Hand-over from today's visit: a toy company that makes radio handsets wants a small indoor quadcopter with propeller guards to sell with them. It would assemble and box 100,000 a year on its own line, with hand drivers and a bench supply. Parts that look alike must be easy to tell apart, and plugs must not go in wrongly.

What they need:
- It fits their box tray, 340 x 340 mm and 65 mm deep. Anything that stands taller must go on by hand, without tools.
- No more than 130 g ready to fly, and it must lift a further 10 g.
- 7 minutes of flight on a charge, without the extra load, drawing about 12 W on average.
- One rechargeable 3.7 V cell, charged outside the craft on their USB lead, which takes a BT2.0 connector. A child changes the cell without tools while the craft stands on a table.
- It obeys their 2.4 GHz handset out to 80 m.
- It bumps a wall at 1 m/s with no propeller touching anything, and survives toppling over on landing.
- If a rotor is held, all motors stop within half a second. With the switch off, no rotor can start.
- Propellers and guards are sold as spares and changed at home with a small screwdriver.
- Lights show which way it is flying from below.
- Used indoors and in calm air, 5 to 35 °C. It is sold as a toy, so EN 71-1 applies, including what it says about rotors.

On our side there is the usual toy and small-appliance set-up: a tool room, presses for plastics and sheet metal, turning and milling, board assembly, and outside suppliers for castings, springs, powder-metal and headed parts, rubber, printing and catalogue electrics.

---

**Design decisions**

**1. What hovering, toppling and bumping ask for.** I budget 104 g. A first count of the pieces comes to about 118 g, still to be weighed, so I check loads at 118 g plus the 10 g payload: 1.26 N, or 0.31 N a rotor. A topple is taken as 20 N sideways on one hub, 16 times the weight. A hard landing is taken as ten times the weight on the feet.

**2. Large, slow rotors, so a gear.** Each propeller is 136 mm across. At 6,100 rpm and a thrust coefficient of 0.10 it gives 0.10 × 1.2 × 101.7² × 0.136⁴ = 0.42 N. Four give 1.7 N, 1.35 times the loaded weight. That takes about 5 mN m a rotor (an estimate).
- Direct drive loses. A 65 mm propeller would need 5 × 65/136 = 2.4 mN m for the same thrust, and a 7 x 20 mm coreless motor peaks at 0.85. It would also double the ideal hover power.
- A 9-tooth pinion on a 60-tooth wheel gives 0.85 × 6.67 × 0.9 = 5.1 mN m at peak and 3.3 continuous.
- Hover needs 5 × 0.29/0.42 = 3.5 mN m, and 3.7 with the payload. Both lie above the continuous figure, so these motors must cool between flights, sooner with the payload, and stronger ones are needed.

Module 0.4 puts the motor 13.8 mm inboard of the rotor. Tooth force is 0.85/1.8 = 0.47 N, or about 0.47/(2 × 0.4 × 0.3) = 2 MPa at the root, which is light work for acetal on nylon; wear at 40,700 rpm is to be tested.

**3. Each drive is one unit, tested before it goes in.** A PA6 carrier holds the motor, both bushes and the shaft, so a single moulding sets the gear centres. If the shells located the motor and shaft separately, the mesh would depend on how they close. Two screws clamp the carrier's end lugs between the shells. A pin in the upper shell stands 0.3 mm above the motor, so it cannot climb out of mesh.

**4. The shaft must survive a topple.** The hub's top stands about 23 mm above the upper bush. On the 1.96 mm journal, 20 N gives 20 × 23/0.74 = 620 MPa. Hardened 23MnB4 yields near 940 MPa, or at about 30 N. Two oil-filled bronze bushes sit 16.8 mm apart between centres. Lift passes through the wheel's hub and a washer into the lower bush. A hexagon drives the propeller and an M1.6 screw holds it.

**5. A closed X-shaped shell.** A flat ABS arm, 19 mm wide and 1.8 mm thick, would bend 0.42 × 70³/(3 × 2,200 × 9.2) = 2.4 mm at full thrust and leave the wires bare. Two 0.9 mm ABS half-shells make a hollow arm about 16 mm deep at the neck and hide the leads. Slots in the humps and windows under the pods let air past the motors.

**6. Guards that bolt on.** Moulded with the shell, a broken guard would scrap the body. Each is a separate PP piece on two pegs and one screw. Full rings, 162 mm across, would run into each other at the 144 mm rotor pitch. Rotors 162 mm apart would still fit the tray, at 324 mm, but need longer arms and 213° more rim on each guard, and there is no mass to spare. I keep about 147° on the outer side, where walls are met.

The rim starts 8 mm outside the blade tips and lies about 9 mm below them. Pushed at 45° to its middle spoke it gives about 1.3 mm a newton and rises 1.4 mm (estimates). It meets the blades after about 8.6 mm, at 6.6 N a guard. Two guards then absorb 57 N mm, which stops 118 g from √(2 × 0.057/0.118) = 0.98 m/s.

**7. A cell changed on the table.** A 500 mAh pouch lies in a keel under the centre and slides out through a latched rear door; a slot in the floor lets a thumb push it. The open door hangs 35 mm below the seam. The skids reach 53 mm below it, so the door clears the table by 18 mm. Fixed legs that long would make the craft 87 mm high, too tall for the tray, so the two skids clip in by hand. Their pegs come in two widths, so a skid only fits splayed outward.

**8. Board, leads and stopping.** The 38 mm board stands in rubber grommets, which keep gear vibration from the inertial sensor. Each arm carries a motor pair on one side and a lamp pair on the other. The forks beside the first arm screw hold them. Motor, lamp and switch plugs differ in size or number of poles. Two motor sockets stand only 17 mm apart, where alike plugs could be swapped, so one diagonal's motors have three-pole plugs and the other's two-pole ones. The like socket is diagonally opposite, 102 mm from where the leads leave the motor, and they are about 80 mm long. All motors return through one main transistor that the slide switch opens. Should that fail short, each motor's own transistor still blocks it, as a resistor holds its gate shut. A shunt sees the extra current of a held rotor, and the controller stops all four. The antenna is a 31 mm wire, a quarter wave at 2.4 GHz.

**Making, at 100,000 a year**
- Shells, battery holder and door: injection-moulded ABS, with 0.7° of draft on the tall bosses and ribs. The lower shell needs one slide, for the door opening. The upper fills from the crown: 119 mm of flow through 0.9 mm, near the limit for ABS. Filling must be worked out before the mould is cut; if it falls short, each arm gets a gate.
- Propellers, guards, skids: moulded PP, which bends before it breaks.
- Carriers and wheels: moulded PA6. Pinions: moulded acetal. Lenses: moulded PS, clear for the front and clear red for the rear, from one mould.
- Shafts: cold headed, knurled, tapped, hardened, then ground on the journal.
- Bushes: sintered, sized and oiled.
- Board: two-layer FR4, placed and reflowed.
- Bought: motors, cell, switch, connectors, lamps, grommets, washers and screws. Twenty identical 1.4 x 5 mm tapping screws hold shells, holder and guards.

**Assembly**
1. Press bushes into the carriers and pinions onto the motors. Add shaft, washer and wheel, push the motor home and spin the drive.
2. Lay door and switch in the lower shell; the holder, on four screws, traps both.
3. Fit lenses, the two red ones beside the door, then lamps and the four drives, like motors on each diagonal. Lead colours tell the two motor types apart.
4. Screw down the board and plug in. Run the four motors one at a time from the bench supply.
5. Close the upper shell with twelve screws from below. Tabs at the waists stop it going on a quarter turn out.
6. Fit guards, then propellers: one pip or two on the blades matches the arm.
7. Pack the skids and the cell beside the craft. At home the buyer clips in the skids, slides in the cell, mates its plug outside the door and tucks it in behind.

For service, a propeller or a guard comes off with one screw.

**Check against the brief**
- Tray: met. 144 + 2 × 80.8 = 305.6 mm square, and 59 mm deep without skids, down to the switch's knob.
- 130 g: open. The count gives about 118 g, which leaves 12 g for the new guards and stronger motors together; to be weighed with both on.
- 10 g payload: lifted by estimate, with 1.35 times the weight in thrust, which is to be measured, but the motors run above their continuous torque, as they slightly do without it. If the new guards bring the craft to 130 g, thrust is 1.7/1.37 = 1.24 times the loaded weight, and hover with the payload takes 5 × 0.34/0.42 = 4.0 mN m against 3.3 continuous. Each motor must then give 4.0/(6.67 × 0.9) = 0.67 mN m continuous, not 0.55, or the craft must get lighter.
- 12 W and 7 minutes: met only at the 104 g budget, where 1.85 Wh × 0.8/12 W is 7.4 minutes. At 118 g hover takes about 12 × (118/104)^1.5 = 14.5 W and lasts 6.1 minutes. Missed until 14 g come off, and the ABS walls have none to give. A larger cell would cost more watts, and so will heavier guards: at the full 130 g, 16.8 W and 5.3 minutes. The buyer is to be asked whether 5 to 6 minutes at 15 to 17 W will do.
- 3.7 V cell and BT2.0: met. Change on the table: no tools needed, and a finger has 29 mm under the keel; to be tested with children.
- 80 m range: to be tested.
- Wall at 1 m/s: missed by estimate, at 0.98 m/s side on, about √(0.057/0.118) = 0.7 m/s corner first if a guard is as stiff that way, and by more with the payload; to be tested. The guards must be stiffer: with rims at blade height, two must stop ½ × 140 × 1² = 70 N mm within 8 mm at the full 130 g plus payload, so each must give less than 8²/70 = 0.9 mm a newton. Corner first, one guard takes it all and may give only half as much.
- Topple: not shown yet. The shaft bears the assumed 20 N, at 620 against 940 MPa. The real force is to be measured, and above 30 N the journal must be thicker; propeller, carrier, shells and skids are to be tested.
- Held rotor: designed for 0.3 s, to be tested. Switch off: met, the motors have no return. If the main transistor itself fails short, each motor's own transistor still blocks it.
- Spares with a screwdriver: met, one screw each.
- Assembly with hand drivers and a bench supply: missed, as bushes, pinions and wheels are pressed and lamps glued. We must supply those units ready-made, or ask the buyer to add a hand press and glue.
- Telling parts apart: met by pips and lead colours, though a B propeller still physically fits an A shaft.
- Plugs that cannot go in wrongly: met. They are keyed against reversal, neighbouring motor sockets differ in poles, and the like one is 22 mm out of reach. A two-pole plug forced into a three-pole socket would meet only one live pole, and running the motors one at a time would show it. The four lamp plugs are alike, but their lamps are switched together.
- Lights: met. There is one under each arm. All four lamps are white and switched together, so clear lenses alone wouldn't tell front from rear; the two rear lenses are red.
- EN 71-1: missed for the rotors, the rest to be tested. Blade edges are round and 0.8 mm thick, but the rim lies below the blades. It fends off walls, not a finger or a table edge at blade height. The rims must rise to that height and run on between the rotors until no finger passes, which adds weight.
- 5 to 35 °C: to be tested. The motors run hot and cool while the cell is changed, which doesn't replace the stronger ones. Damp, warm nylon keeps only about half the bushes' press fit.

**Next, as the model below doesn't have the new guards yet**
1. Guards: redraw, weigh, then repeat the sums for wall, lift and flight time. Release waits for this.
2. Flight time: ask the buyer, with the weight of the new guards and motors counted, before the keel is released.
3. Motors: find one with the continuous torque above, and count its weight, before the carrier and the upper shell, which fit round it, are released.

design.py (build123d, millimetres) builds the pieces and their assembly, and ends with product, the parts list, where each made piece names the folder of its shop programs. Its other words: bodies: what moves as one, the first standing still; joins: how the copies of a body hold; joints: a tree, each at 0 in the pose drawn; after: joints that move first; holds_by: the pair that keeps a setting, or hand, or load; stops: copies that meet at the end of a range; couples: gears, screws, belts and cables; cables: drawn only; order: each copy with the way it comes from, and how far; show: about six seconds of the product at work; limbs: a latch, tab or flap that bends as part of its piece; yearly: how many are made in a year; spec: the ratings, loads, sizes and flows of such a product; turn: leaves its place by turning; aside: pushed off its place meanwhile; drives: what moves each axis; tools: tool points with their payload; balances: it walks, flies, swims or balances. Part 1 of 2:

FILE: design.py
"""Toy quadcopter with propeller guards: a screwed X-shaped shell, four geared rotor drives and a flight board."""
import math
from functools import cache

from build123d import *


# The nose points to -y. Heights are measured from the seam between the shells. Sizes of an arm have x along
# the arm from the body's centre; sizes of a pod have x along the arm from the rotor axis.

# ---- Airframe
ROTOR_PITCH = 144
ROTOR_R = ROTOR_PITCH / math.sqrt(2)
ARMS = (315, 225, 135, 45)  # front left, front right, rear right, rear left
WALL = 0.9
RIB = 0.9
BLEND, KEEL_RIB_BLEND = WALL / 2, WALL / 3  # radii at the roots of the shells' bosses and ribs
PLAY = 0.15  # on each side, between moulded pieces that locate each other
DRAFT_ANGLE = 0.7
DRAFT = math.tan(math.radians(DRAFT_ANGLE))
SHUT_OFF = 4  # lean of the faces on which a mould's halves shut
LEAN = 0.03  # draft of the skin at the seam, as a share of its half width
POD_R = 17
# Outline of half an arm from the waist to the pod: rim x, rim y, x of that section on the ridge, fullness of the section
OUTLINE = [(23, 23, 0, 2.4), (30, 18, 8, 2.5), (40, 14.4, 28, 2.7), (50, 12.2, 46, 2.8), (60, 10.6, 59.5, 2.9),
           (71, 9.5, 71, 3), (81, 10.7, 81, 3.4), (91, 14.8, 91, 4.4), (ROTOR_R, POD_R, ROTOR_R, 5)]
CROWN = [13.5, 13.3, 12.8, 12, 11, 10, 9, 8.2, 7.6, 7.1, 6.7, 6.5, 6.5]  # at even steps from the centre to the rotor axis
BELLY = [13, 12.8, 12.3, 11.4, 10.3, 9.2, 8.3, 8, 8.4, 10.8, 13.2, 13.5, 13.5]  # depths at the same steps
DECK = CROWN[-1]
CROWN_SPREAD = 8  # the first sections fan out over the crown, so that the arms meet without a crease
# Motor hump: its flank as (flare beyond the nominal radius, height over the motor)
HUMP = [(3.5, 4.9), (2.3, 5.9), (1.2, 7.1), (0.5, 8.6), (0.1, 10.2), (-0.2, 12), (-0.6, 13.6), (-1.4, 15), (-2.6, 15.8), (-4, 16)]
HUMP_MOTOR_R, HUMP_SHAFT_R, HUMP_FALL, HUMP_BLEND = 7, 6, 0.7, 1
SHAFT_HOLE = 6.6
VENT_L, VENT_W, VENT_R = 3.2, 1.3, 4.4
POD_VENTS, POD_VENT_IN, POD_VENT_OUT, POD_SPOKE = 6, 3.5, 11.5, 2
RIB_STATIONS = (1, 3.2, 5.3)  # wall ribs with locating tabs, counted along OUTLINE
TAB_H, TAB_RIB_L = 1.4, WALL + 1.9
WAIST = math.hypot(*OUTLINE[0][:2])
MARK_X, MARK_D, MARK_W, MARK_H = 74, 6.5, 0.8, 0.25  # a raised ring on each arm
PIP_D, PIP_PITCH = 1.2, 2  # one pip in the ring and on the blades of an A rotor, two for a B rotor
WIRE_LANE, WIRE_SLOT, WIRE_Z = 4.3, 1.7, -0.3  # forks beside the first screw hold the leads

# ---- Screws: TAPPING 1.4x5 in shells, holder and guards, with a shoulder and a washer head in the board; ISO7045 M1.6x8 in the propellers
SCREW_D, SCREW_L, SCREW_HEAD, SCREW_FLANGE = 1.4, 5, 2.7, 4.2
PILOT, SCREW_CLEAR, SCREW_WELL, BOSS_D = 1.1, 1.6, 3.1, 3.2
ARM_SCREW = (40, 0, 4)  # where the two shells' bosses meet
LUG_IN, LUG_OUT, LUG_T = -23.5, 15.3, 0.9  # a screw at each end of a pod clamps a lug of the carrier between the shells
POD_SCREWS = [(ROTOR_R + x, 0, -LUG_T) for x in (LUG_IN, LUG_OUT)]
SHELL_SCREWS = [ARM_SCREW, *POD_SCREWS]
WELL_FLOOR, SPIGOT_H, PILOT_DEPTH, POD_PILOT_DEPTHS = 1.2, 0.9, 5.2, (6, 3.5)
WELL_BOSS_D = SCREW_WELL + 2 * RIB
PROP_SCREW_D, PROP_SCREW_L = 1.6, 8

# ---- Drive: one spur stage, 9 : 60
MODULE, PINION_TEETH, GEAR_TEETH, SHIFT, BACKLASH = 0.4, 9, 60, 0.45, 0.1
GEAR_CENTRES = MODULE * (PINION_TEETH + GEAR_TEETH) / 2
MOTOR_D, MOTOR_L, MOTOR_SHAFT_D, MOTOR_SHAFT_L = 7, 20, 1, 4.5  # coreless motor 0720, with a smooth shaft
MOTOR_Z = -7
PINION_L, PINION_BORE = 3.4, 0.95
CARRIER_Z, TUBE_TOP, TUBE_D, SOCKET_TOP = -7.9, 10.5, 7.2, 1
RING_R, RING_H = 15, 1.8
SADDLE_EDGE = -0.2  # a saddle ends just short of its screw's axis
BUSH_BORE, BUSH_D, BUSH_L, BUSH_PROUD, BUSH_PRESS = 2, 5, 2, 0.2, 0.1  # half of the press is left when the nylon is damp and warm
BUSH_CHAMFER, BUSH_MOUTH_D, BUSH_LAND_D = 0.2, 2.6, 2.3  # the chamfer ends in a flat, so that the punch has no feather edge
WASHER_T, END_PLAY = 0.3, 0.3  # ISO7089 M2
GEAR_TOP = CARRIER_Z - BUSH_PROUD - END_PLAY - WASHER_T
GEAR_HUB_D, GEAR_HUB_L, GEAR_FACE, GEAR_DROP, GEAR_SPOKES = 4, 3.4, 2, 0.7, 5
SHAFT_D, KNURL_D, SHAFT_AF, SHAFT_FILLET = 1.96, 1.7, 3, 0.3
SHAFT_SEAT, SHAFT_TOP = TUBE_TOP + BUSH_PROUD, 18.5
SHAFT_END = GEAR_TOP - GEAR_HUB_L
SHAFT_TAP, SHAFT_DRILL = 3.8, 4.8
PRESS = 0.09  # interference at the shaft's knurl and at the crush ribs that grip the motors
CRUSH_RIBS, CRUSH_RIB_D = 6, 0.8

# ---- Propeller
HUB_TOP, HUB_FOOT, HUB_D, HUB_FOOT_D, HUB_WELL_D, HUB_WELL_Z = 33.5, 11.6, 6.2, 5.2, 3.9, SHAFT_TOP + 5
# Blade: radius, leading edge y, trailing edge y, their drops below the hub's top, camber, thickness
BLADE = [(0, 6, -6, 1.9, 1.9, 1, 1.6), (3, 6, -6.2, 1.6, 2.3, 1, 1.6), (6, 6, -7.1, 1.3, 2.9, 1, 1.5), (10, 6, -9.4, 1.1, 4.1, 1.1, 1.3),
         (14, 5.9, -11.9, 1, 5.4, 1.3, 1.2), (17.5, 5.9, -14, 1, 6.5, 1.4, 1.1), (20.5, 5.8, -15.1, 1, 7.1, 1.5, 1),
         (24, 5.8, -14.8, 1, 6.8, 1.5, 1), (29, 5.7, -13.9, 0.9, 6.2, 1.4, 1), (36, 5.6, -12.6, 0.8, 5.3, 1.3, 1),
         (44, 5.4, -11.1, 0.7, 4.3, 1.2, 0.9), (52, 5.3, -9.5, 0.6, 3.4, 1, 0.9), (58, 5.2, -8.3, 0.5, 2.8, 0.9, 0.9),
         (62, 5.1, -7.4, 0.4, 2.4, 0.8, 0.8), (64.5, 4.9, -6.5, 0.3, 2.1, 0.7, 0.8), (66.3, 4.2, -5.2, 0.2, 1.6, 0.5, 0.8),
         (67.4, 3.1, -3.6, 0.1, 1.1, 0.3, 0.8), (68, 1.7, -1.8, 0.1, 0.6, 0.1, 0.8)]
BLADE_EDGE, BLADE_PIP_R = 0.8, 17.5
BLADE_ANGLES = (77, 44, -27, -13)

# ---- Guard
GUARD_Z, GUARD_T = DECK + 0.3, 1.1  # thickness
GUARD_RISE, GUARD_BEND, GUARD_SLOPE, GUARD_KNEE = 15, 22, 45, 3
RIM_IN, RIM_OUT = 76, 80.8
SPOKE_W, SIDE_SPOKE_W, SPOKE_RIB_W, SPOKE_RIB_H = 4.8, 3.8, 1.4, 0.9
# Ribs under the spokes and the rim keep the rim off the blades; ridges on top carry them across the root
UNDER_RIB_W, UNDER_RIB_Y, RIM_RIB_R, RIB_DRAFT = 0.7, 1.7, 79.8, 0.6
ROOT_RIB_H, UNDER_RIB_H, RIM_RIB_H = 4.6, 3.4, 2.4
RIDGE_H, RIDGE_END = 2, 32
SIDE_SPOKE = [(8.6, 13), (14.3, 63), (23, 77)]  # centre line: root, bend, rim
ROOT_R = 8.5
GUARD_SLOT_X, GUARD_SLOT_L, GUARD_SLOT_W = 46, 10, 1.2
GUARD_SCREW_X, GUARD_SCREW_SEAT = 11.7, 1.4
GUARD_PEGS, GUARD_PEG_D, GUARD_PEG_L = [(3, 11.2), (3, -11.2)], 2, 3
PEG_SOCKET_TIP, PEG_SOCKET_ROOT = 1.8, 8

SKID_AT, SKID_PEG_PITCH, SKID_PEG_T, SKID_PEG_L, SKID_BARB, SKID_SLEEVE = 38.5, 8, 1.6, 7.2, 0.5, 5.2
SKID_Z, SKID_H, SKID_T, SKID_SPLAY, SKID_NECK = -9.5, 43.5, 3, 10, 4
SKID_HALF, SKID_HEAD, SKID_BAR, SKID_FOOT = 47, 16, 2.8, 1.5
SKID_PEG_W = {1: SKID_T, -1: SKID_T - 0.8}  # the pegs of one leg are narrower, so that a skid only goes in splayed outward
PEG_HOLE_IN, PEG_HOLE_OUT, PEG_PLAY = SKID_PEG_T / 2 + SKID_BARB + 0.1, SKID_PEG_T / 2 + 0.05, 0.05
SEAM = SKID_H - SKID_Z

# ---- Lamps under the arms
LAMP_X, LENS_L, LENS_W, LENS_SEAT, LENS_FOOT, LENS_FLANGE = 66, 11, 4.8, -5, -10, 1

# ---- Keel, battery, door and switch
KEEL_W, KEEL_FRONT, KEEL_REAR, KEEL_DEPTH, KEEL_NOSE_R, KEEL_EDGE_R, KEEL_DRAFT = 36, -31.5, 31.5, 23.5, 8, 2, 1.5
FLOOR = WALL - KEEL_DEPTH
CELL_L, CELL_W, CELL_T, CELL_FRONT = 45, 25, 8.5, -24  # pouch 852543 with 2 mm for its protection board
CELL_SWELL, CELL_SIDE_PLAY, CELL_END_PLAY = 0.8, 0.4, 1.2
CELL_REAR = CELL_FRONT + CELL_L
CELL_Z = 2 * KEEL_EDGE_R + 0.2 - KEEL_DEPTH  # the cell slides out over the curl of the open door
RUNNER_X, SILL_X, RAMP_L, RAMP_H = 8.1, 2, 1.7, 0.7
RAIL_X, RAIL_FRONT, RAIL_H = CELL_W / 2 + CELL_SIDE_PLAY, -14, 3
THUMB_Y, THUMB_L, THUMB_W = -5.5, 31, 15  # a slot in the floor, through which a thumb slides the cell out
HOLDER_Z, HOLDER_T = CELL_Z + CELL_T + CELL_SWELL, 0.9
HOLDER_SCREWS = [(way * x, y) for x, y in ((9, CELL_FRONT - 2.5), (14.6, 21.2)) for way in (-1, 1)]
DOOR_W, DOOR_TOP, DOOR_T, DOOR_GAP, DOOR_PIN_D, DOOR_PIN_END, DOOR_SHELF = 28, -8.7, 1.2, 0.2, 1.9, 15.4, 6.6
HINGE_Y = KEEL_REAR - KEEL_DEPTH * math.tan(math.radians(KEEL_DRAFT)) - KEEL_EDGE_R
HINGE_Z = KEEL_EDGE_R - KEEL_DEPTH
HINGE_TOE = HINGE_Y - DOOR_PIN_D / 2 - PLAY - 1
LATCH_ROOT, LATCH_TIP, LATCH_W, LATCH_T, LATCH_BACK = -11, 8, 6, 2, -2.6
LATCH_HEAD, LATCH_TAB, LATCH_BARB, LATCH_TRAVEL, LATCH_ANGLE = 3.1, 2.8, 1.1, 1.9, 5.2
HOLDER_BAR = [(CELL_REAR - 2, 0), (CELL_REAR + 1, DOOR_TOP - HOLDER_Z + 0.2)]  # underside of the holder's rear bar: it rises to the lintel and leads the cell in
HOLDER_BAR_HALF = RAIL_X - 0.5
DOOR_H, DOOR_FACE = DOOR_TOP - DOOR_GAP - HINGE_Z, KEEL_EDGE_R
LATCH_CATCH = DOOR_FACE - WALL + 0.2
SWITCH_L, SWITCH_W, SWITCH_H, SWITCH_TRAVEL, KNOB = 8.6, 3.7, 3.6, 2, 1.5  # slide switch SS-12D00-G3
SWITCH_Y = CELL_FRONT - 1.2 - SWITCH_W / 2
CELL_PLUG_Y = 24.6
LEAD_D, COMB_Y, COMB_Z = 1.2, 20.7, -7  # battery leads of 22 AWG; a comb on the holder grips them ahead of their solder

# ---- Flight board
BOARD, BOARD_T, BOARD_HOLES, BOARD_Z = 38, 0.8, 32, -3.2
BOARD_TOP, BOARD_HOLE_D, POST_D, POST_FOOT_D = BOARD_Z + BOARD_T, 3, 3.8, 4.2
DAMPER_BORE, DAMPER_D, DAMPER_LIP, DAMPER_SQUEEZED = 2, 4.2, 1, 0.85  # grommets of size M2: the board touches only rubber
SHOULDER_L, BOARD_THREAD_L = BOARD_T + 2 * DAMPER_SQUEEZED, 4
MOTOR_SOCKET, LAMP_SOCKET, SWITCH_SOCKET = (15.4, 8.6), (9.6, 16.2), (-3.2, -16.2)
CELL_PADS, ANTENNA_PAD = [(4.4, 16.4), (0.6, 16.4)], (3.2, -17)
PH = (5.9, 4.5, 6, 2)  # JST PH, two poles: length, width, height, pitch
PH_3 = (7.9, *PH[1:])  # three poles, for the B motors, so that their leads can't be swapped with a neighbour's
PICO = (4.3, 3.2, 4.2, 1.25)  # Molex PicoBlade, two poles
PICO_3 = (5.5, *PICO[1:])  # three poles, for the switch, so that its lead can't be swapped with a lamp's

ON_BASE = (Align.CENTER, Align.CENTER, Align.MIN)


# ---------------------------------------------------------------- Features used on several pieces
def pin(d, z0, z1, mode=Mode.ADD):
    """A plain round pin or hole along z."""
    with Locations((0, 0, (z0 + z1) / 2)):
        Cylinder(d / 2, abs(z1 - z0), mode=mode)


def cone(d0, z0, d1, z1, mode=Mode.ADD):
    """A cone along z, d0 across at z0 and d1 at z1."""
    low, high = (d0, d1) if z0 < z1 else (d1, d0)
    with Locations((0, 0, (z0 + z1) / 2)):
        Cone(low / 2, high / 2, abs(z1 - z0), mode=mode)


def boss(d, tip, root, mode=Mode.ADD):
    """A drafted boss or cored hole, d across at its tip."""
    cone(d, tip, d + 2 * DRAFT * abs(root - tip), root, mode)


def rib(x0, x1, y0, y1, tip, root, mode=Mode.ADD):
    """A drafted rib or block that covers x0 to x1 and y0 to y1 at its tip."""
    ends = [Wire.make_polygon([(min(x0, x1) - g, min(y0, y1) - g, z), (max(x0, x1) + g, min(y0, y1) - g, z),
                               (max(x0, x1) + g, max(y0, y1) + g, z), (min(x0, x1) - g, max(y0, y1) + g, z)])
            for z, g in ((tip, 0), (root, DRAFT * abs(root - tip)))]
    add(Solid.make_loft(ends, ruled=True), mode=mode)


def block(x0, x1, y0, y1, z0, z1, mode=Mode.ADD):
    with Locations(((x0 + x1) / 2, (y0 + y1) / 2, (z0 + z1) / 2)):
        Box(abs(x1 - x0), abs(y1 - y0), abs(z1 - z0), mode=mode)


def oval(length, width, tip, root, mode=Mode.ADD):
    """A drafted oval along x."""
    with BuildPart(mode=Mode.PRIVATE) as body:
        with BuildSketch(Plane.XY.offset(root)):
            grow = 2 * DRAFT * abs(root - tip)
            SlotOverall(length + grow, width + grow)
        extrude(amount=tip - root, taper=DRAFT_ANGLE)
    add(body.part, mode=mode)


def blend_in(part, features, radius=BLEND, below=math.inf):
    """Adds humps, bosses or ribs to the part that is being built, and rounds their roots, or those that lie below a height."""
    add(features)
    fillet([edge for edge in part.edges(Select.NEW) if edge.center().Z < below], radius)


def turned(profile):
    """A solid of revolution about z through (radius, z) corners."""
    with BuildPart() as body:
        with BuildSketch(Plane.XZ):
            Polygon(*profile, align=None)
        revolve(axis=Axis.Z)
    return body.part


def crush_seat(d, z0, z1):
    """The room for a round part that is pressed in between crush ribs."""
    with BuildPart() as seat:
        pin(d + 0.2, z0, z1)
        with PolarLocations((d - PRESS + CRUSH_RIB_D) / 2, CRUSH_RIBS, 30):
            pin(CRUSH_RIB_D, z0, z1, Mode.SUBTRACT)
    return seat.part


def spoked_windows(count, inner, outer, spoke, corner):
    """The windows between the spokes of a wheel."""
    with BuildSketch() as windows:
        Circle(outer)
        Circle(inner, mode=Mode.SUBTRACT)
        with PolarLocations(outer / 2 + 1, count):
            Rectangle(outer + 2, spoke, mode=Mode.SUBTRACT)
        fillet(windows.vertices(), corner)
    return windows.sketch


# ---------------------------------------------------------------- The skin
def fair(values, first=0.0, last=0.0):
    """A smooth curve through values at even steps, with the given slopes at its ends."""
    slopes = [first, *[0.0] * (len(values) - 2), last]
    for _ in range(30):
        for i in range(1, len(values) - 1):
            slopes[i] = (3 * (values[i + 1] - values[i - 1]) - slopes[i - 1] - slopes[i + 1]) / 4

    def at(step):
        i = min(max(int(step), 0), len(values) - 2)
        t = step - i
        return ((1 + 2 * t) * values[i] + t * slopes[i]) * (1 - t) ** 2 + ((3 - 2 * t) * values[i + 1] + (t - 1) * slopes[i + 1]) * t * t
    return at


rim_x, rim_y, ridge_x, fullness = (fair(column, *ends) for column, ends in zip(zip(*OUTLINE), ((6, 11), (-6, 0), (0, 11), (0, 0))))
ridge_z = {1: fair(CROWN), -1: fair(BELLY)}


def skin_point(side, station, across):
    """A point of the upper (side 1) or lower (-1) skin: station counts along OUTLINE, across runs from the ridge (0) to the rim (1)."""
    n, a, b = fullness(station), math.sin(across * math.pi / 2), math.cos(across * math.pi / 2)
    k = (abs(a) ** n + abs(b) ** n) ** (-1 / n)
    out = a * k * (1 - LEAN * b * k)
    start = ridge_x(station) + CROWN_SPREAD * station * math.exp(-station ** 2) * (1 - out) ** 5
    x, y = start + (rim_x(station) - start) * out, rim_y(station) * out
    return Vector(x, y, side * b * k * ridge_z[side](min(math.hypot(x, y) / ROTOR_R, 1) * (len(CROWN) - 1)))


def under_skin(side, station, across, depth):
    """The point that lies depth under the skin; at the edges it stays in the planes of symmetry and of the seam."""
    along = skin_point(side, station + 0.001, across) - skin_point(side, station - 0.001, across)
    over = skin_point(side, station, across + 0.001) - skin_point(side, station, across - 0.001)
    x, y, z = skin_point(side, station, across) - along.cross(over).normalized() * side * depth
    if station == 0:
        x = y = (x + y) / 2 if across else 0
    return Vector(ROTOR_R if station == len(OUTLINE) - 1 else x, y if across else 0, z if across < 1 else 0)


@cache
def skin(side, depth=0.0):
    """The solid X above or below the seam, depth under its outer skin: a lofted flank and a round pod end, mirrored and patterned."""
    sections, count = [], 12
    for station in (i / 3 for i in range(3 * len(OUTLINE) - 2)):
        points = [under_skin(side, station, k / count, depth) for k in range(count + 1)]
        ways = [(skin_point(side, station, t + 0.001) - skin_point(side, station, t - 0.001)).normalized() * (b - a).length
                for t, a, b in ((0, *points[:2]), (1, *points[-2:]))]
        sections.append(Wire([Edge.make_spline(points, ways, parameters=list(range(count + 1)), scale=False)]))
    flank = Shell.make_loft(sections).face()
    pod_end = Face.revolve(flank.edges().sort_by(Axis.X)[-1], 180, Axis((ROTOR_R, 0, 0), (0, 0, -1)))
    faces = [face.rotate(Axis.Z, arm) for arm in ARMS for face in (flank, flank.mirror(Plane.XZ), pod_end)]
    rim = Wire([edge for face in faces for edge in face.edges() if edge.length > 1 and abs(edge.center().Z) < 0.001])
    return Solid(Shell([*faces, Face(rim)])).fix()


def hump(depth=0.0):
    """The pear-shaped hump over motor and shaft tube, depth under its skin, about the rotor axis."""
    sections = []
    for i, (flare, z) in enumerate(HUMP):
        before, after = HUMP[max(i - 1, 0)], HUMP[min(i + 1, len(HUMP) - 1)]
        slope = math.atan2(after[1] - before[1], before[0] - after[0])
        flare, fall = flare - depth * math.sin(slope), max(z - DECK, 0) * (1 - HUMP_FALL)
        z -= depth * math.cos(slope)
        plane = Plane((0, 0, z - fall), x_dir=(GEAR_CENTRES, 0, -fall), z_dir=(fall, 0, GEAR_CENTRES))
        apart, big, small = math.hypot(GEAR_CENTRES, fall), HUMP_MOTOR_R + flare, HUMP_SHAFT_R + flare
        touch = math.acos((big - small) / apart)
        a, b = ((x + r * math.cos(touch), r * math.sin(touch)) for x, r in ((-apart, big), (0, small)))
        sections.append(plane * Wire([Edge.make_three_point_arc(a, (-apart - big, 0), (a[0], -a[1])), Edge.make_line((a[0], -a[1]), (b[0], -b[1])),
                                      Edge.make_three_point_arc((b[0], -b[1]), (small, 0), b), Edge.make_line(b, a)]))
    return Solid.make_loft(sections)


def keel(depth=0.0):
    """The battery box under the belly, depth under its skin."""
    with BuildPart() as box:
        with BuildSketch() as plan:
            with Locations((0, (KEEL_FRONT + KEEL_REAR) / 2)):
                Rectangle(KEEL_W - 2 * depth, KEEL_REAR - KEEL_FRONT - 2 * depth)
            fillet(plan.vertices().group_by(Axis.Y)[0], KEEL_NOSE_R - depth)
            fillet(plan.vertices().group_by(Axis.Y)[-1], KEEL_EDGE_R + 0.8 - depth)
        extrude(amount=depth - KEEL_DEPTH, taper=KEEL_DRAFT)
        fillet(box.edges().group_by(Axis.Z)[0], KEEL_EDGE_R - depth)
    return box.part


@cache
def shell_body(side, depth=0.0):
    """All that a shell encloses, depth under its skin: with the humps above the seam, with the keel below."""
    with BuildPart() as body:
        add(skin(side, depth))
        if side > 0:
            with PolarLocations(ROTOR_R, 4, 45):
                blend_in(body, hump(depth), HUMP_BLEND + depth)
        else:
            blend_in(body, keel(depth), BLEND + depth)
    return body.part


@cache
def shell_inside(side):
    """The room for bosses and ribs: from the middle of a shell's wall to well past the seam."""
    with BuildPart() as room:
        add(shell_body(side, WALL / 2))
        block(-130, 130, -130, 130, 0, -40 * side)
    return room.part


def clipped(features, side):
    """One arm's bosses and ribs, ending in the middle of the shell's wall."""
    with BuildPart() as ends:
        add(features)
        add(shell_inside(side), rotation=(0, 0, -45), mode=Mode.INTERSECT)
    return ends.part


def on_rim(station, hand):
    """A place on the rim of an arm's left (hand 1) or right (-1) side, x pointing outward."""
    way = (rim_x(station + 0.01) - rim_x(station - 0.01), rim_y(station + 0.01) - rim_y(station - 0.01))
    return Location((rim_x(station), hand * rim_y(station), 0), hand * (90 + math.degrees(math.atan2(way[1], way[0]))))


# ---------------------------------------------------------------- Shells
def upper_bosses():
    """What stands inside one arm of the upper shell."""
    with BuildPart() as arm:
        for x, y, z in SHELL_SCREWS[:-1]:
            with Locations(Location((x, y, 0), 90)):
                boss(BOSS_D, max(z, 0), 13)
        with Locations(*[(LAMP_X + way * LENS_L / 2, 0) for way in (-1, 1)]):  # fingers that hold the lens down
            boss(1.5, LENS_SEAT + LENS_FLANGE, 10)
        with Locations((ROTOR_R - GEAR_CENTRES, 0)):  # keeps the motor from climbing out of mesh
            pin(1.2, MOTOR_Z + MOTOR_L + 0.3, 17)
        with Locations((ROTOR_R, 0)):
            boss(2 * HUMP_SHAFT_R - 0.6, TUBE_TOP - 1.5, 15)  # collar for the carrier's tube
            with Locations((POD_R, 0)):  # one boss in the pod's nose takes the guard's screw and the last shell screw
                oval(2 * (POD_R - GUARD_SCREW_X) + BOSS_D, BOSS_D, 0, 8)
        with BuildSketch(Plane((ROTOR_R, 0, PEG_SOCKET_ROOT))) as sockets:  # for the guard's pegs, each tied to the wall by a rib
            with Locations(*[Location((x, y, 0), math.degrees(math.atan2(y, x))) for x, y in GUARD_PEGS]):
                Circle(GUARD_PEG_D / 2 + RIB + 0.1)
                Rectangle(6, RIB + 0.1, align=(Align.MIN, Align.CENTER))
            fillet([corner for corner in sockets.vertices() if math.hypot(corner.X, corner.Y) < POD_R - 1], RIB)
        extrude(amount=PEG_SOCKET_TIP - PEG_SOCKET_ROOT, taper=DRAFT_ANGLE)
    return arm.part


def waist_places(side):
    """Locating tabs stand at two opposite waists: front and rear in the upper shell, left and right in the lower.
    They meet if the upper shell is laid on a quarter turn out, with its marks on the wrong arms."""
    return PolarLocations(WAIST, 2, 45 + 45 * side)


def waist_ribs(side):
    with BuildPart() as ribs:
        with waist_places(side):
            oval(2 * TAB_RIB_L + 0.4, RIB, 0, side * 8)
        add(shell_inside(side), mode=Mode.INTERSECT)
    return ribs.part


def waist_tabs(side):
    with waist_places(side):
        block(-WALL - 1.6, -WALL - 0.5, -RIB / 2, RIB / 2, 0, -side * TAB_H)


def arm_mark(pips):
    """The ring on an arm, with the pips of the propeller that belongs there."""
    with BuildPart() as mark:
        with BuildSketch(Plane((MARK_X, 0, DECK + 0.2))):
            Circle(MARK_D / 2)
            Circle(MARK_D / 2 - MARK_W, mode=Mode.SUBTRACT)
            with GridLocations(0, PIP_PITCH, 1, pips):
                Circle(PIP_D / 2)
        extrude(amount=2)
        add(skin(1).moved(Location((0, 0, MARK_H), -45)), mode=Mode.INTERSECT)
    return mark.part


def upper_openings():
    """Holes of one pod that are open to the outside."""
    with BuildPart() as holes:
        with Locations((ROTOR_R, 0)):
            boss(SHAFT_HOLE, TUBE_TOP + PLAY, 17)
            with Locations((GUARD_SCREW_X, 0)):
                pin(PILOT, 0, 9)
            with Locations(*GUARD_PEGS):
                pin(GUARD_PEG_D + 0.2, GUARD_Z - GUARD_PEG_L - 0.5, 9)
    return holes.part


def hump_vents():
    with BuildPart() as vents:
        with BuildSketch(Plane((ROTOR_R - GEAR_CENTRES, 0, DECK + 2))):
            with PolarLocations(VENT_R, 4, 45):
                SlotOverall(VENT_L, VENT_W)
        extrude(amount=10)
    return vents.part


@cache
def make_upper_shell():
    with BuildPart() as pads:  # flat seats for a guard
        with Locations((ROTOR_R, 0)), Locations((GUARD_SCREW_X, 0), *GUARD_PEGS):
            boss(3.2, GUARD_Z, DECK - 0.9)
    with BuildPart() as cored:
        for at, depth in [(ARM_SCREW, PILOT_DEPTH), *zip((screw[:2] for screw in POD_SCREWS), POD_PILOT_DEPTHS)]:
            with Locations(at):
                pin(PILOT, 0, depth)
                cone(PILOT, 0.3, PILOT + 0.4, 0)
        with Locations((ROTOR_R, 0)):  # the collar steadies the tube sideways and stays clear of its end
            cone(TUBE_D + 0.1, TUBE_TOP + PLAY, TUBE_D + 0.2, TUBE_TOP - 1)
            cone(TUBE_D + 0.2, TUBE_TOP - 1, TUBE_D + 1.2, TUBE_TOP - 2)
    with BuildPart() as shell:
        add(shell_body(1))
        add(shell_body(1, WALL), mode=Mode.SUBTRACT)
        with PolarLocations(0, 4, 45):
            blend_in(shell, clipped(upper_bosses(), 1))
            add(pads.part)
            add([upper_openings(), hump_vents(), cored.part], mode=Mode.SUBTRACT)
        blend_in(shell, waist_ribs(1))
        waist_tabs(1)
        for pips, angle in ((1, ARMS[1]), (2, ARMS[0])):
            with PolarLocations(0, 2, angle):
                add(arm_mark(pips))
    return shell.part


def skid_sockets():
    """The places of the four pairs of pegs, x along each pair, and half the width of their holes."""
    return [(Location((x * SKID_AT, y * SKID_AT, 0), 90), SKID_PEG_W[x * y] / 2 + PEG_PLAY) for x in (-1, 1) for y in (-1, 1)]


def wall_rib_places():
    """The ribs on both walls of an arm, x pointing outward."""
    return Locations(*[on_rim(station, hand) for station in RIB_STATIONS for hand in (-1, 1)])


def lower_bosses():
    """What stands inside one arm of the lower shell."""
    with BuildPart() as fork:
        with Locations(Location((*ARM_SCREW[:2], 0), 90)):
            oval(2 * WIRE_LANE + 3.8, RIB, SPIGOT_H, -15)
    with BuildPart() as arm:
        with Locations(ARM_SCREW[:2]):
            boss(WELL_BOSS_D, ARM_SCREW[2] + SPIGOT_H, -15)
        blend_in(arm, fork.part, 1.5 * BLEND, below=0)
        with Locations(*POD_SCREWS):
            boss(WELL_BOSS_D, 0, -15)
        with wall_rib_places():
            oval(2 * TAB_RIB_L, RIB, 0, -13)
        with Locations((LAMP_X, 0)):
            oval(LENS_L + 2, LENS_W + 2, LENS_SEAT, -12)
        with Locations((ROTOR_R, 0)), PolarLocations(POD_R, 2, 90):  # ribs for the carrier's ring
            oval(2 * (POD_R - RING_R + 1.8), RIB, 0, -15)
    return arm.part


def arm_tabs():
    """Tabs on the wall ribs of one arm and its pod, which locate the upper shell."""
    with BuildPart() as tabs:
        with wall_rib_places():
            block(-WALL - 1.4, -WALL - 0.25, -RIB / 2, RIB / 2, 0, TAB_H)
        with Locations((ROTOR_R, 0)), PolarLocations(0, 2, 90):
            block(RING_R + PLAY, POD_R - WALL - 0.15, 0.05 - RIB / 2, RIB / 2 - 0.05, 0, TAB_H - 0.4)
    return tabs.part


def cell_runner(x, front):
    """A rib under the cell, with a ramp at its rear end, where the cell comes off the open door."""
    end = HINGE_Y - DOOR_FACE - 0.2
    with BuildPart() as runner:
        rib(x, x + math.copysign(RIB, x), front, end, CELL_Z, -KEEL_DEPTH)
        with BuildSketch(Plane.YZ):
            Polygon((end - RAMP_L, CELL_Z), (end + RAMP_L, CELL_Z - 2 * RAMP_H), (end + RAMP_L, CELL_Z + 1), (end - RAMP_L, CELL_Z + 1), align=None)
        extrude(amount=KEEL_W, both=True, mode=Mode.SUBTRACT)
    return runner.part


def cell_rail(way):
    """A rail beside the cell, which opens like a funnel toward the door's jamb."""
    knee, mouth = HOLDER_SCREWS[-1][1], (DOOR_W / 2 + 0.1, HINGE_TOE - PLAY - BLEND)
    face = [(RAIL_X, RAIL_FRONT), (RAIL_X, knee), mouth]
    with BuildPart() as rail:
        with BuildSketch(Plane.XY.offset(CELL_Z + RAIL_H)):
            Polygon(*[(way * x, y) for x, y in face + [(x + RIB, y) for x, y in face[::-1]]][::-way], align=None)
        extrude(amount=CELL_Z + RAIL_H + KEEL_DEPTH, dir=(0, 0, -1), taper=-DRAFT_ANGLE)
    return rail.part


def keel_ribs():
    """The holder's front bosses, runners and rails for the cell, and a sill for its plug."""
    with BuildPart() as ribs:
        with Locations(*HOLDER_SCREWS[:2]):
            boss(BOSS_D, HOLDER_Z, -KEEL_DEPTH)
        for way in (-1, 1):
            add([cell_rail(way), cell_runner(way * RUNNER_X, CELL_FRONT + 4), cell_runner(way * SILL_X, THUMB_Y + THUMB_L / 2 + 1)])
        add(shell_inside(-1), mode=Mode.INTERSECT)
    return ribs.part


def keel_fittings():
    """The holder's rear bosses between rail and wall, the cell's stop, the switch's pocket and the skids' sleeves."""
    with BuildPart() as fittings:
        with Locations(*HOLDER_SCREWS[2:]):
            boss(BOSS_D, HOLDER_Z, -KEEL_DEPTH)
        for way in (-1, 1):
            x, y = HOLDER_SCREWS[-1]
            rib(way * x, way * KEEL_W / 2, y - RIB / 2, y + RIB / 2, HOLDER_Z - 2.5, -KEEL_DEPTH)
            block(way * (SWITCH_L / 2 + PLAY), way * (SWITCH_L / 2 + PLAY + RIB), KEEL_FRONT, CELL_FRONT - 0.5, -KEEL_DEPTH, FLOOR + 2.8)
            block(way * (DOOR_W / 2 + 0.3), way * KEEL_W / 2, HINGE_TOE - PLAY - RIB, HINGE_TOE - PLAY, -KEEL_DEPTH, FLOOR + 1)  # backs the holder's toe
        rib(-5.5, 5.5, CELL_FRONT - 1, CELL_FRONT - 0.1, CELL_Z + 3, -KEEL_DEPTH)
        for place, half in skid_sockets():
            with Locations(place), PolarLocations(SKID_PEG_PITCH / 2, 2):
                rib(-PEG_HOLE_IN - RIB, PEG_HOLE_OUT + RIB, -half - RIB, half + RIB, SKID_Z + SKID_SLEEVE, SKID_Z - 2)
        add(shell_inside(-1), mode=Mode.INTERSECT)
    return fittings.part


def belly_openings():
    """Holes for the skids' pegs, with room for them to spring inward, and the cores of the holder's bosses."""
    with BuildPart() as holes:
        for place, half in skid_sockets():
            with Locations(place), PolarLocations(SKID_PEG_PITCH / 2, 2):
                rib(-PEG_HOLE_IN, PEG_HOLE_OUT, -half, half, SKID_Z + SKID_SLEEVE, SKID_Z - 1)
        with Locations(*HOLDER_SCREWS):
            boss(BOSS_D - 2 * RIB + 0.2, 4.8 - KEEL_DEPTH, -KEEL_DEPTH - 1)
    return holes.part


def screw_wells():
    """The wells of one arm, in which the heads of the shell screws lie; the last is a groove in the pod's nose."""
    with BuildPart() as wells:
        with Locations(*SHELL_SCREWS[:-1]):
            boss(SCREW_WELL, -WELL_FLOOR, -16)
        with Locations(SHELL_SCREWS[-1]), Locations((SCREW_WELL, 0)):
            oval(3 * SCREW_WELL, SCREW_WELL, -WELL_FLOOR, -16)
    return wells.part


def lens_window():
    with BuildPart() as window:
        with Locations((LAMP_X, 0)):
            oval(LENS_L + 0.2, LENS_W + 0.2, LENS_FOOT - 1, LENS_SEAT + 1)
    return window.part


@cache
def make_lower_shell():
    with BuildPart() as arm_holes:
        add(screw_wells())
        with Locations(*SHELL_SCREWS):
            pin(SCREW_CLEAR, -2, 0)
        with Locations(ARM_SCREW):
            cone(BOSS_D + 0.2, 0, BOSS_D + 0.4, SPIGOT_H + 0.2)
        with Locations(*[(ARM_SCREW[0], lane) for lane in (-WIRE_LANE, WIRE_LANE)]):  # slots of the wire forks
            block(-1, 1, -WIRE_SLOT / 2, WIRE_SLOT / 2, WIRE_Z - 0.5, SPIGOT_H)
        with Locations((ROTOR_R, 0)), PolarLocations(0, 2, 90):  # ledges for the carrier's ring
            rib(RING_R - 3, RING_R + 0.05, -1.5, 1.5, CARRIER_Z, 0.3)
        add(lens_window())
        with BuildSketch(Plane((ROTOR_R, 0, -BELLY[-1] - 1))):
            add(spoked_windows(POD_VENTS, POD_VENT_IN, POD_VENT_OUT, POD_SPOKE, 0.7))
        extrude(amount=3)
    with BuildPart() as shell:
        add(shell_body(-1))
        with Locations(*[place for place, _ in skid_sockets()]):  # flat seats for the skids
            oval(SKID_PEG_PITCH + 5.4, SKID_T + 2 * RIB + 0.5, SKID_Z, SKID_Z + 3.5)
        add(shell_body(-1, WALL), mode=Mode.SUBTRACT)
        blend_in(shell, keel_ribs(), KEEL_RIB_BLEND)
        blend_in(shell, waist_ribs(-1))
        waist_tabs(-1)
        with PolarLocations(0, 4, 45):
            blend_in(shell, clipped(lower_bosses(), -1), below=-WELL_FLOOR)
            add(arm_holes.part, mode=Mode.SUBTRACT)
            add(arm_tabs())
        add(keel_fittings())
        add(belly_openings(), mode=Mode.SUBTRACT)
        with Locations(*HOLDER_SCREWS):
            pin(PILOT, HOLDER_Z - PILOT_DEPTH, HOLDER_Z, Mode.SUBTRACT)
        block(-DOOR_W / 2, DOOR_W / 2, HINGE_Y - KEEL_EDGE_R, KEEL_REAR + 9, -KEEL_DEPTH - 1, DOOR_TOP, Mode.SUBTRACT)
        block(-(KNOB + SWITCH_TRAVEL) / 2 - 0.5, (KNOB + SWITCH_TRAVEL) / 2 + 0.5, SWITCH_Y - 1.1, SWITCH_Y + 1.1, -KEEL_DEPTH - 1, FLOOR + 0.1, Mode.SUBTRACT)
        with Locations(Location((0, THUMB_Y, 0), 90)):
            oval(THUMB_L, THUMB_W, FLOOR + 0.1, -KEEL_DEPTH - 1, Mode.SUBTRACT)
    return shell.part


# ---------------------------------------------------------------- Battery bay and lamps
def make_battery_holder():
    """A grid over the cell, z = 0 at its underside. It carries the board, grips the battery leads, traps the switch and the door's pins, and stops the door."""
    edge, nose, jamb = DOOR_PIN_END + 1, SWITCH_Y - 2, DOOR_W / 2 + 0.1
    front, door_back, comb = CELL_FRONT + 2, HINGE_Y + DOOR_FACE - DOOR_T, COMB_Z - HOLDER_Z
    (ramp, _), (rear, lintel) = HOLDER_BAR
    with BuildPart() as holder:
        with BuildSketch():
            Polygon((11.5, nose), (edge, front), (edge, HINGE_TOE), (DOOR_PIN_END + 0.1, door_back), (jamb, door_back), (jamb, HINGE_TOE - 1),
                    (HOLDER_BAR_HALF, rear), (HOLDER_BAR_HALF, ramp), (0, ramp), (0, nose), align=None)
            mirror(about=Plane.YZ)
            with Locations((0, (front + ramp - 1.5) / 2)), GridLocations(9.4, 0, 3, 1):
                RectangleRounded(7.4, ramp - 1.5 - front, 1.5, mode=Mode.SUBTRACT)
            with Locations((0, SWITCH_Y - 1)):
                RectangleRounded(6, 7, 1, mode=Mode.SUBTRACT)
            with GridLocations(BOARD_HOLES, BOARD_HOLES, 2, 2):
                Circle(POST_FOOT_D / 2)
            with Locations((jamb - 1, door_back)):  # the shut door lies against this
                Rectangle(1.5, 1.8, align=(Align.MIN, Align.MAX))
        extrude(amount=HOLDER_T)
        with BuildSketch(Plane.YZ):
            Polygon(*HOLDER_BAR, (rear, lintel + HOLDER_T), (rear - 1, lintel + HOLDER_T), (ramp - 1, HOLDER_T), (ramp - 1, 0), align=None)
        extrude(amount=HOLDER_BAR_HALF, both=True)
        rib(CELL_PADS[1][0] - 2, CELL_PADS[0][0] + 2, COMB_Y - 0.55, COMB_Y + 0.55, comb + LEAD_D, lintel)
        with Locations(*[(x, COMB_Y, comb) for x, _ in CELL_PADS]):
            block(0.05 - LEAD_D / 2, LEAD_D / 2 - 0.05, -1, 1, -LEAD_D / 2, LEAD_D, Mode.SUBTRACT)
        with GridLocations(BOARD_HOLES, BOARD_HOLES, 2, 2):  # each screw's shoulder seats on its post, which sets the damper's squeeze
            boss(POST_D, BOARD_Z - DAMPER_SQUEEZED - HOLDER_Z, 0.5)
            pin(PILOT, -1, BOARD_Z - HOLDER_Z, Mode.SUBTRACT)
        for way in (-1, 1):
            rib(way * 3.2, way * 4.2, SWITCH_Y - 1.5, SWITCH_Y + 1.5, FLOOR + SWITCH_H - HOLDER_Z, 0.5)
            inner, outer = way * (jamb + 0.15), way * (DOOR_PIN_END - 0.1)
            rib(inner, outer, HINGE_TOE, HINGE_Y + 0.6, HINGE_Z + DOOR_PIN_D / 2 + PLAY - HOLDER_Z, 0.5)
            block(inner, outer, HINGE_TOE, HINGE_TOE + 1, FLOOR + PLAY - HOLDER_Z, HINGE_Z + 1.5 - HOLDER_Z)
        with Locations(*HOLDER_SCREWS):
            pin(SCREW_CLEAR + 0.1, -1, 2, Mode.SUBTRACT)
    return holder.part


def make_battery_door():
    """The door about its hinge, x along the pins. Its top edge is a spring arm with a barb and a thumb tab; the slot under its curl vents the bay."""
    half, inner, head, foot = DOOR_W / 2 - DOOR_GAP, DOOR_FACE - DOOR_T, LATCH_TIP - LATCH_W, DOOR_H - LATCH_HEAD
    knuckle, barb, top = DOOR_PIN_D / 2 - 0.3, LATCH_TIP - LATCH_W / 2, DOOR_H + DOOR_GAP + LATCH_BARB
    with BuildPart() as door:
        with BuildSketch(Plane.YZ):
            Circle(DOOR_FACE)
            Circle(inner, mode=Mode.SUBTRACT)
            Rectangle(DOOR_FACE, DOOR_FACE, align=(Align.MIN, Align.MAX), mode=Mode.INTERSECT)
            with Locations((inner, 0)):
                Rectangle(DOOR_T, DOOR_H, align=Align.MIN)
        extrude(amount=half, both=True)
        for way in (-1, 1):
            with BuildSketch(Plane.YZ.offset(way * half)):
                Circle(DOOR_PIN_D / 2)
                with Locations((0, -inner - 0.3)):
                    Rectangle(inner + 0.3, inner + 0.3 + DOOR_PIN_D / 2, align=Align.MIN)
            extrude(amount=-way * 2.5)
        with BuildSketch(Plane.YZ.offset(half), Plane.YZ.offset(-DOOR_PIN_END)):
            Circle(DOOR_PIN_D / 2)
        extrude(amount=DOOR_PIN_END - half)
        block(LATCH_ROOT, head, 0, 3, foot - 0.2, DOOR_H - LATCH_T, Mode.SUBTRACT)
        block(head - 1, LATCH_TIP + 1.2, 0, 3, foot - LATCH_TRAVEL, foot, Mode.SUBTRACT)
        block(LATCH_TIP, LATCH_TIP + 1.2, 0, 3, foot, DOOR_H + 1, Mode.SUBTRACT)
        with BuildSketch(Plane.XZ.offset(-inner)):  # behind the face: the arm with its barb, and a post that carries it down to the knuckle
            Polygon((-half, knuckle), (LATCH_ROOT, knuckle), (LATCH_ROOT, DOOR_H - LATCH_T), (LATCH_TIP, DOOR_H - LATCH_T), (LATCH_TIP, top), (barb, top),
                    (barb, DOOR_H), (-half, DOOR_H), align=None)
        extrude(amount=inner - LATCH_BACK, taper=DRAFT_ANGLE)
        block(barb, LATCH_TIP, inner, LATCH_CATCH, DOOR_H, top)
        with BuildSketch(Plane.YZ):  # the barb's lead-in
            Polygon((LATCH_BACK, DOOR_H), (LATCH_CATCH - 0.6, top), (LATCH_BACK, top), align=None)
        extrude(amount=half, mode=Mode.SUBTRACT)
        with BuildSketch(Plane.XZ.offset(-DOOR_FACE)), Locations((head, foot)):  # thumb tab
            Rectangle(LATCH_W, 1.4, align=Align.MIN)
        extrude(amount=-LATCH_TAB, taper=2 * DRAFT_ANGLE)
        with BuildPart(Plane.XZ):  # a broad shelf keeps the cell forward and the plug down
            with Locations((0, DOOR_SHELF)):
                rib(-4, 4, -DOOR_T / 2, DOOR_T / 2, HINGE_Y - CELL_REAR - CELL_END_PLAY, -inner - 0.2)
    return door.part


def make_lens():
    """A clear cup with a flange, z = 0 on its seat; the lamp is glued into its middle."""
    foot = LENS_FOOT - LENS_SEAT
    with BuildPart() as room:
        oval(LENS_L - 2 * RIB, LENS_W - 2 * RIB - 0.2, foot + RIB, LENS_FLANGE)
        block(-1.5 - RIB, 1.5 + RIB, -3, 3, foot, LENS_FLANGE, Mode.SUBTRACT)
        pin(3.1, foot + RIB, LENS_FLANGE)  # seat of a 3 mm LED
    with BuildPart() as lens:
        oval(LENS_L, LENS_W, foot, 0)
        fillet(lens.edges().group_by(Axis.Z)[0], 1.2)
        with BuildSketch():
            SlotOverall(LENS_L + 2, LENS_W + 2)
        extrude(amount=LENS_FLANGE)
        add(room.part, mode=Mode.SUBTRACT)
    return lens.part


def make_rear_lens():
    """The same cup, moulded in clear red."""
    return make_lens()


# ---------------------------------------------------------------- Drive
def saddle_room():
    """The room under a lug of the carrier, for the lower shell's boss; it is open toward +x, and the edges of that opening lean."""
    with BuildPart() as room:
        boss(WELL_BOSS_D + 0.2, -LUG_T, CARRIER_Z - 1)
        with BuildSketch(Plane((SADDLE_EDGE, 0, -LUG_T))):
            Rectangle(4, 7, align=(Align.MIN, Align.CENTER))
        extrude(amount=CARRIER_Z - 1 + LUG_T, taper=-SHUT_OFF)
    return room.part


SADDLES = [Location((LUG_IN, 0, 0), 180), Location((LUG_OUT, 0, 0))]


def make_carrier():
    """Shaft tube, motor socket and spoked ring, about the rotor axis, with the seam at z = 0. At each end a saddle sits on a boss of the lower shell."""
    socket_d, saddle_d = MOTOR_D + 0.2 + 2 * 0.7, WELL_BOSS_D + 0.2 + 2 * 0.7
    with BuildPart() as carrier:
        with BuildSketch(Plane.XY.offset(CARRIER_Z)):
            Circle(RING_R)
            Circle(RING_R - RIB, mode=Mode.SUBTRACT)
            Rectangle(RIB, 2 * RING_R - 1)
        extrude(amount=RING_H)
        rib(0, LUG_OUT, -0.35, 0.35, CARRIER_Z / 2, CARRIER_Z)
        rib(LUG_IN, -GEAR_CENTRES, -RIB / 2, RIB / 2, -0.3, CARRIER_Z)
        with Locations(*SADDLES):
            boss(saddle_d, 0, CARRIER_Z)
            add(saddle_room(), mode=Mode.SUBTRACT)
            pin(SCREW_CLEAR + 0.1, -LUG_T, 0, Mode.SUBTRACT)
        with BuildSketch(Plane.XY.offset(-LUG_T)):  # the outer lug ends inside the pod's wall
            with Locations((POD_R, 0)):
                Rectangle(POD_R, POD_R)
            Circle(POD_R - WALL - 0.2, mode=Mode.SUBTRACT)
        extrude(amount=LUG_T, mode=Mode.SUBTRACT)
        boss(TUBE_D, TUBE_TOP, CARRIER_Z)
        rib(-GEAR_CENTRES, 0, -0.35, 0.35, SOCKET_TOP - 1, CARRIER_Z)
        with Locations((-GEAR_CENTRES, 0)):
            boss(socket_d, SOCKET_TOP, CARRIER_Z)
            add(crush_seat(MOTOR_D, MOTOR_Z, SOCKET_TOP), mode=Mode.SUBTRACT)  # seat of the 7 mm motor can
            cone(MOTOR_D - 0.2, SOCKET_TOP - 0.6, MOTOR_D + 0.4, SOCKET_TOP, Mode.SUBTRACT)
            pin(5.2, CARRIER_Z, MOTOR_Z, Mode.SUBTRACT)
        seat = BUSH_L - BUSH_PROUD
        for end, way in ((CARRIER_Z, 1), (TUBE_TOP, -1)):
            pin(BUSH_D - BUSH_PRESS, end, end + way * seat, Mode.SUBTRACT)
            cone(BUSH_D - BUSH_PRESS, end + way * 0.3, BUSH_D + 0.4, end, Mode.SUBTRACT)
        cone(BUSH_D - 0.5, CARRIER_Z + seat, BUSH_D - 0.9, TUBE_TOP - seat, Mode.SUBTRACT)
    return carrier.part


def spur_outline(teeth, shift, addendum, backlash):
    """Involute teeth of 20 degrees, one of them on +x."""
    pressure, pitch_r = math.radians(20), MODULE * teeth / 2
    base, root, tip = pitch_r * math.cos(pressure), pitch_r + MODULE * (shift - 1.25), pitch_r + MODULE * (shift + addendum)
    involute = lambda angle: math.tan(angle) - angle
    at_base = (MODULE * (math.pi / 2 + 2 * shift * math.tan(pressure)) - backlash) / (2 * pitch_r) + involute(pressure)
    start, edges = max(base, root), []

    def flank(k, hand, r):
        angle = 2 * math.pi * k / teeth + hand * (at_base - involute(math.acos(min(base / r, 1))))
        return r * math.cos(angle), r * math.sin(angle)
    for k in range(teeth):
        for hand in (-1, 1):
            edges.append(Edge.make_three_point_arc(*(flank(k, hand, r) for r in (start, (start + tip) / 2, tip))))
            if root < base:
                edges.append(Edge.make_line(flank(k, hand, root), flank(k, hand, base)))
        edges += [Edge.make_line(flank(k, -1, tip), flank(k, 1, tip)), Edge.make_line(flank(k, 1, root), flank(k + 1, -1, root))]
    return Face(Wire(edges))


def make_main_gear():
    """The spoked wheel, z = 0 at the top of its hub."""
    rim_r = MODULE * (GEAR_TEETH / 2 - SHIFT - 1.25) - 1.1
    with BuildPart() as gear:
        with BuildSketch(Plane.XY.offset(-GEAR_DROP)):
            add(spur_outline(GEAR_TEETH, -SHIFT, 1, BACKLASH))
            Circle(rim_r, mode=Mode.SUBTRACT)
        extrude(amount=-GEAR_FACE)
        with BuildSketch(Plane.XY.offset(-GEAR_DROP - GEAR_FACE)):
            Circle(rim_r + 0.4)
            add(spoked_windows(GEAR_SPOKES, 3, rim_r - 0.3, 1.6, 0.7), mode=Mode.SUBTRACT)
        extrude(amount=1.1)
        boss(GEAR_HUB_D, 0, -GEAR_DROP - GEAR_FACE)
        pin(GEAR_HUB_D, -GEAR_HUB_L, -GEAR_DROP - GEAR_FACE)
        pin(KNURL_D - PRESS, -GEAR_HUB_L, 0, Mode.SUBTRACT)
        cone(KNURL_D - PRESS, -0.3, KNURL_D + 0.1, 0, Mode.SUBTRACT)
    return gear.part


def make_pinion():
    with BuildPart() as pinion:
        with BuildSketch():
            add(spur_outline(PINION_TEETH, SHIFT, 0.75, 0))
            Circle(PINION_BORE / 2, mode=Mode.SUBTRACT)
        extrude(amount=PINION_L)
        cone(PINION_BORE, PINION_L - 0.3, MOTOR_SHAFT_D + 0.2, PINION_L, Mode.SUBTRACT)
    return pinion.part


def make_bush():
    with BuildPart() as bush:
        pin(BUSH_D, 0, BUSH_L)
        pin(BUSH_BORE, 0, BUSH_L, Mode.SUBTRACT)
        for end, way in ((0, 1), (BUSH_L, -1)):  # clears the fillet under the shaft's head
            cone(BUSH_MOUTH_D, end, BUSH_LAND_D, end + way * BUSH_CHAMFER, Mode.SUBTRACT)
    return bush.part

def make_rotor_shaft():
    """Knurled end, ground journal and hexagon head with a tapped hole, with the seam at z = 0."""
    with BuildPart() as shaft:
        add(turned([(0, SHAFT_END), (KNURL_D / 2 - 0.2, SHAFT_END), (KNURL_D / 2, SHAFT_END + 0.3), (KNURL_D / 2, GEAR_TOP), (SHAFT_D / 2, GEAR_TOP),
                    (SHAFT_D / 2, SHAFT_SEAT), (0, SHAFT_SEAT)]))
        with BuildSketch(Plane.XY.offset(SHAFT_SEAT)):
            RegularPolygon(SHAFT_AF / 2, 6, major_radius=False)
        extrude(amount=SHAFT_TOP - SHAFT_SEAT)
        fillet(shaft.edges().filter_by(GeomType.CIRCLE).sort_by(Axis.Z)[-1], SHAFT_FILLET)
        pin(PROP_SCREW_D, SHAFT_TOP - SHAFT_TAP, SHAFT_TOP, Mode.SUBTRACT)
        pin(1.25, SHAFT_TOP - SHAFT_DRILL, SHAFT_TOP, Mode.SUBTRACT)
    return shaft.part


# ---------------------------------------------------------------- Propellers, guards and skids
def blade_sections():
    """From tip to tip: x, then (y, z) of one edge, the middle and the other edge of the camber line, and the thickness."""
    rows = [(r, (trailing + BLADE_EDGE / 2, HUB_TOP - low), (leading - BLADE_EDGE / 2, HUB_TOP - high), camber, thick)
            for r, leading, trailing, high, low, camber, thick in BLADE]
    rows = [(-r, (-b[0], b[1]), (-a[0], a[1]), camber, thick) for r, a, b, camber, thick in rows[:0:-1]] + rows
    return [(x, a, ((a[0] + b[0]) / 2, (a[1] + b[1]) / 2 + camber), b, thick) for x, a, b, camber, thick in rows]


@cache
def plain_propeller():
    """Hub and blades, turning anticlockwise, with the seam at z = 0. The blades' edges are fully round."""
    sections = []
    for x, a, middle, b, thick in blade_sections():
        camber = Edge.make_three_point_arc(*((x, *p) for p in (a, middle, b)))
        top, bottom = ([camber @ u + Vector(way * t / 2, 0, 0).cross(camber % u) for u, t in ((0, BLADE_EDGE), (0.5, thick), (1, BLADE_EDGE))] for way in (1, -1))
        noses = [camber @ u + (camber % u) * (u - 0.5) * BLADE_EDGE for u in (0, 1)]
        sections.append(Wire([Edge.make_three_point_arc(*points) for points in (top, (top[2], noses[1], bottom[2]), bottom[::-1], (bottom[0], noses[0], top[0]))]))
    with BuildPart() as propeller:
        add(Solid.make_loft(sections))
        cone(HUB_FOOT_D, HUB_FOOT, HUB_D, HUB_TOP - 1.1)
        boss(HUB_WELL_D - 0.2, HUB_WELL_Z, HUB_TOP + 1, Mode.SUBTRACT)
        boss(PROP_SCREW_D + 0.2, HUB_WELL_Z, SHAFT_TOP, Mode.SUBTRACT)
        with BuildSketch(Plane.XY.offset(HUB_FOOT)):
            RegularPolygon(SHAFT_AF / 2 + 0.12, 6, major_radius=False)
        extrude(amount=SHAFT_TOP - HUB_FOOT, taper=0.6, mode=Mode.SUBTRACT)
    return propeller.part


def blade_pips(count, hand):
    """The mark on top of both blades, which matches the one on the propeller's arm."""
    x, _, (y, z), _, thick = next(row for row in blade_sections() if row[0] == BLADE_PIP_R)
    with BuildPart() as pips:
        with PolarLocations(0, 2), Locations((x, hand * y)), GridLocations(PIP_PITCH, 0, count, 1):
            pin(PIP_D, z, z + thick / 2 + 1.5 * MARK_H)
    return pips.part


def make_propeller_a():
    """The anticlockwise propeller."""
    with BuildPart() as propeller:
        add([plain_propeller(), blade_pips(1, 1)])
    return propeller.part


def make_propeller_b():
    """The clockwise propeller."""
    with BuildPart() as propeller:
        add([mirror(plain_propeller(), about=Plane.XZ, mode=Mode.PRIVATE), blade_pips(2, -1)])
    return propeller.part


def guard_dish(low, high=None, reach=RIM_OUT + 3):
    """The dish on which a guard's spokes and rim lie, from low to high over its underside; without high, all that lies under low."""
    slope = math.radians(GUARD_SLOPE)
    knee_x, knee_z = RIM_IN + 0.5, GUARD_RISE - GUARD_KNEE
    straight = (GUARD_RISE - (GUARD_BEND + GUARD_KNEE) * (1 - math.cos(slope))) / math.sin(slope)
    bend_x = knee_x - (GUARD_BEND + GUARD_KNEE) * math.sin(slope) - straight * math.cos(slope)
    with BuildPart() as dish:
        with BuildSketch(Plane.XZ):
            with BuildLine():
                ends = []
                for h in (low,) if high is None else (low, high):
                    bend = CenterArc((bend_x, GUARD_BEND), GUARD_BEND - h, -90, GUARD_SLOPE)
                    knee = CenterArc((knee_x, knee_z), GUARD_KNEE + h, 90, GUARD_SLOPE)
                    ends.append((Line((0, h), bend @ 0) @ 0, Line(knee @ 0, (reach, GUARD_RISE + h)) @ 1))
                    Line(bend @ 1, knee @ 1)
                if high is None:
                    Polyline(ends[0][0], (0, -40), (reach, -40), ends[0][1])
                else:
                    Line(ends[0][0], ends[1][0])
                    Line(ends[0][1], ends[1][1])
            make_face()
        revolve(axis=Axis.Z)
    return dish.part.rotate(Axis.Z, 180)


def guard_plan():
    """A guard from above: a root that hugs the hump, three spokes and the rim."""
    nearest = lambda sketch, x, y: sketch.vertices().sort_by_distance((x, y, 0))[0]
    root, bend, end = (Vector(p) for p in SIDE_SPOKE)
    half, ear = Vector(SIDE_SPOKE_W / 2, 0), Vector(GUARD_PEGS[0])
    foot = root + (root - bend) * ((root.Y - SPOKE_W / 2) / (bend.Y - root.Y))
    with BuildSketch() as window:
        Polygon(foot + half, (2 * RIM_OUT, SPOKE_W / 2), (2 * RIM_OUT, end.Y), end + half, bend + half, align=None)
        Circle(RIM_IN, mode=Mode.INTERSECT)
        for (x, y), r in (((end.X, RIM_IN - 3), 3.5), ((bend.X, bend.Y), 24), ((foot.X, foot.Y), 13), ((RIM_IN, 0), 7)):
            fillet(nearest(window, x, y), r)
    with BuildSketch() as plan:
        Polygon((0, 0), (2 * RIM_OUT, 0), (2 * RIM_OUT, RIM_OUT), end - half + (end - bend) * ((RIM_OUT - end.Y) / (end.Y - bend.Y)),
                bend - half, (root.X - half.X + 0.2, ear.Y + 3.4), (ear.X - 4.6, ear.Y + 2), (ear.X, ear.Y - 4), align=None)
        Circle(RIM_OUT, mode=Mode.INTERSECT)
        Circle(ROOT_R, mode=Mode.SUBTRACT)
        for (x, y), r in (((end.X, end.Y), 8), ((bend.X, bend.Y), 28), ((root.X - half.X, ear.Y + 3.4), 2), ((ear.X - 4.6, ear.Y + 2), 2)):
            fillet(nearest(plan, x, y), r)
        add(window.sketch, mode=Mode.SUBTRACT)
        mirror(about=Plane.XZ)
    return plan.sketch
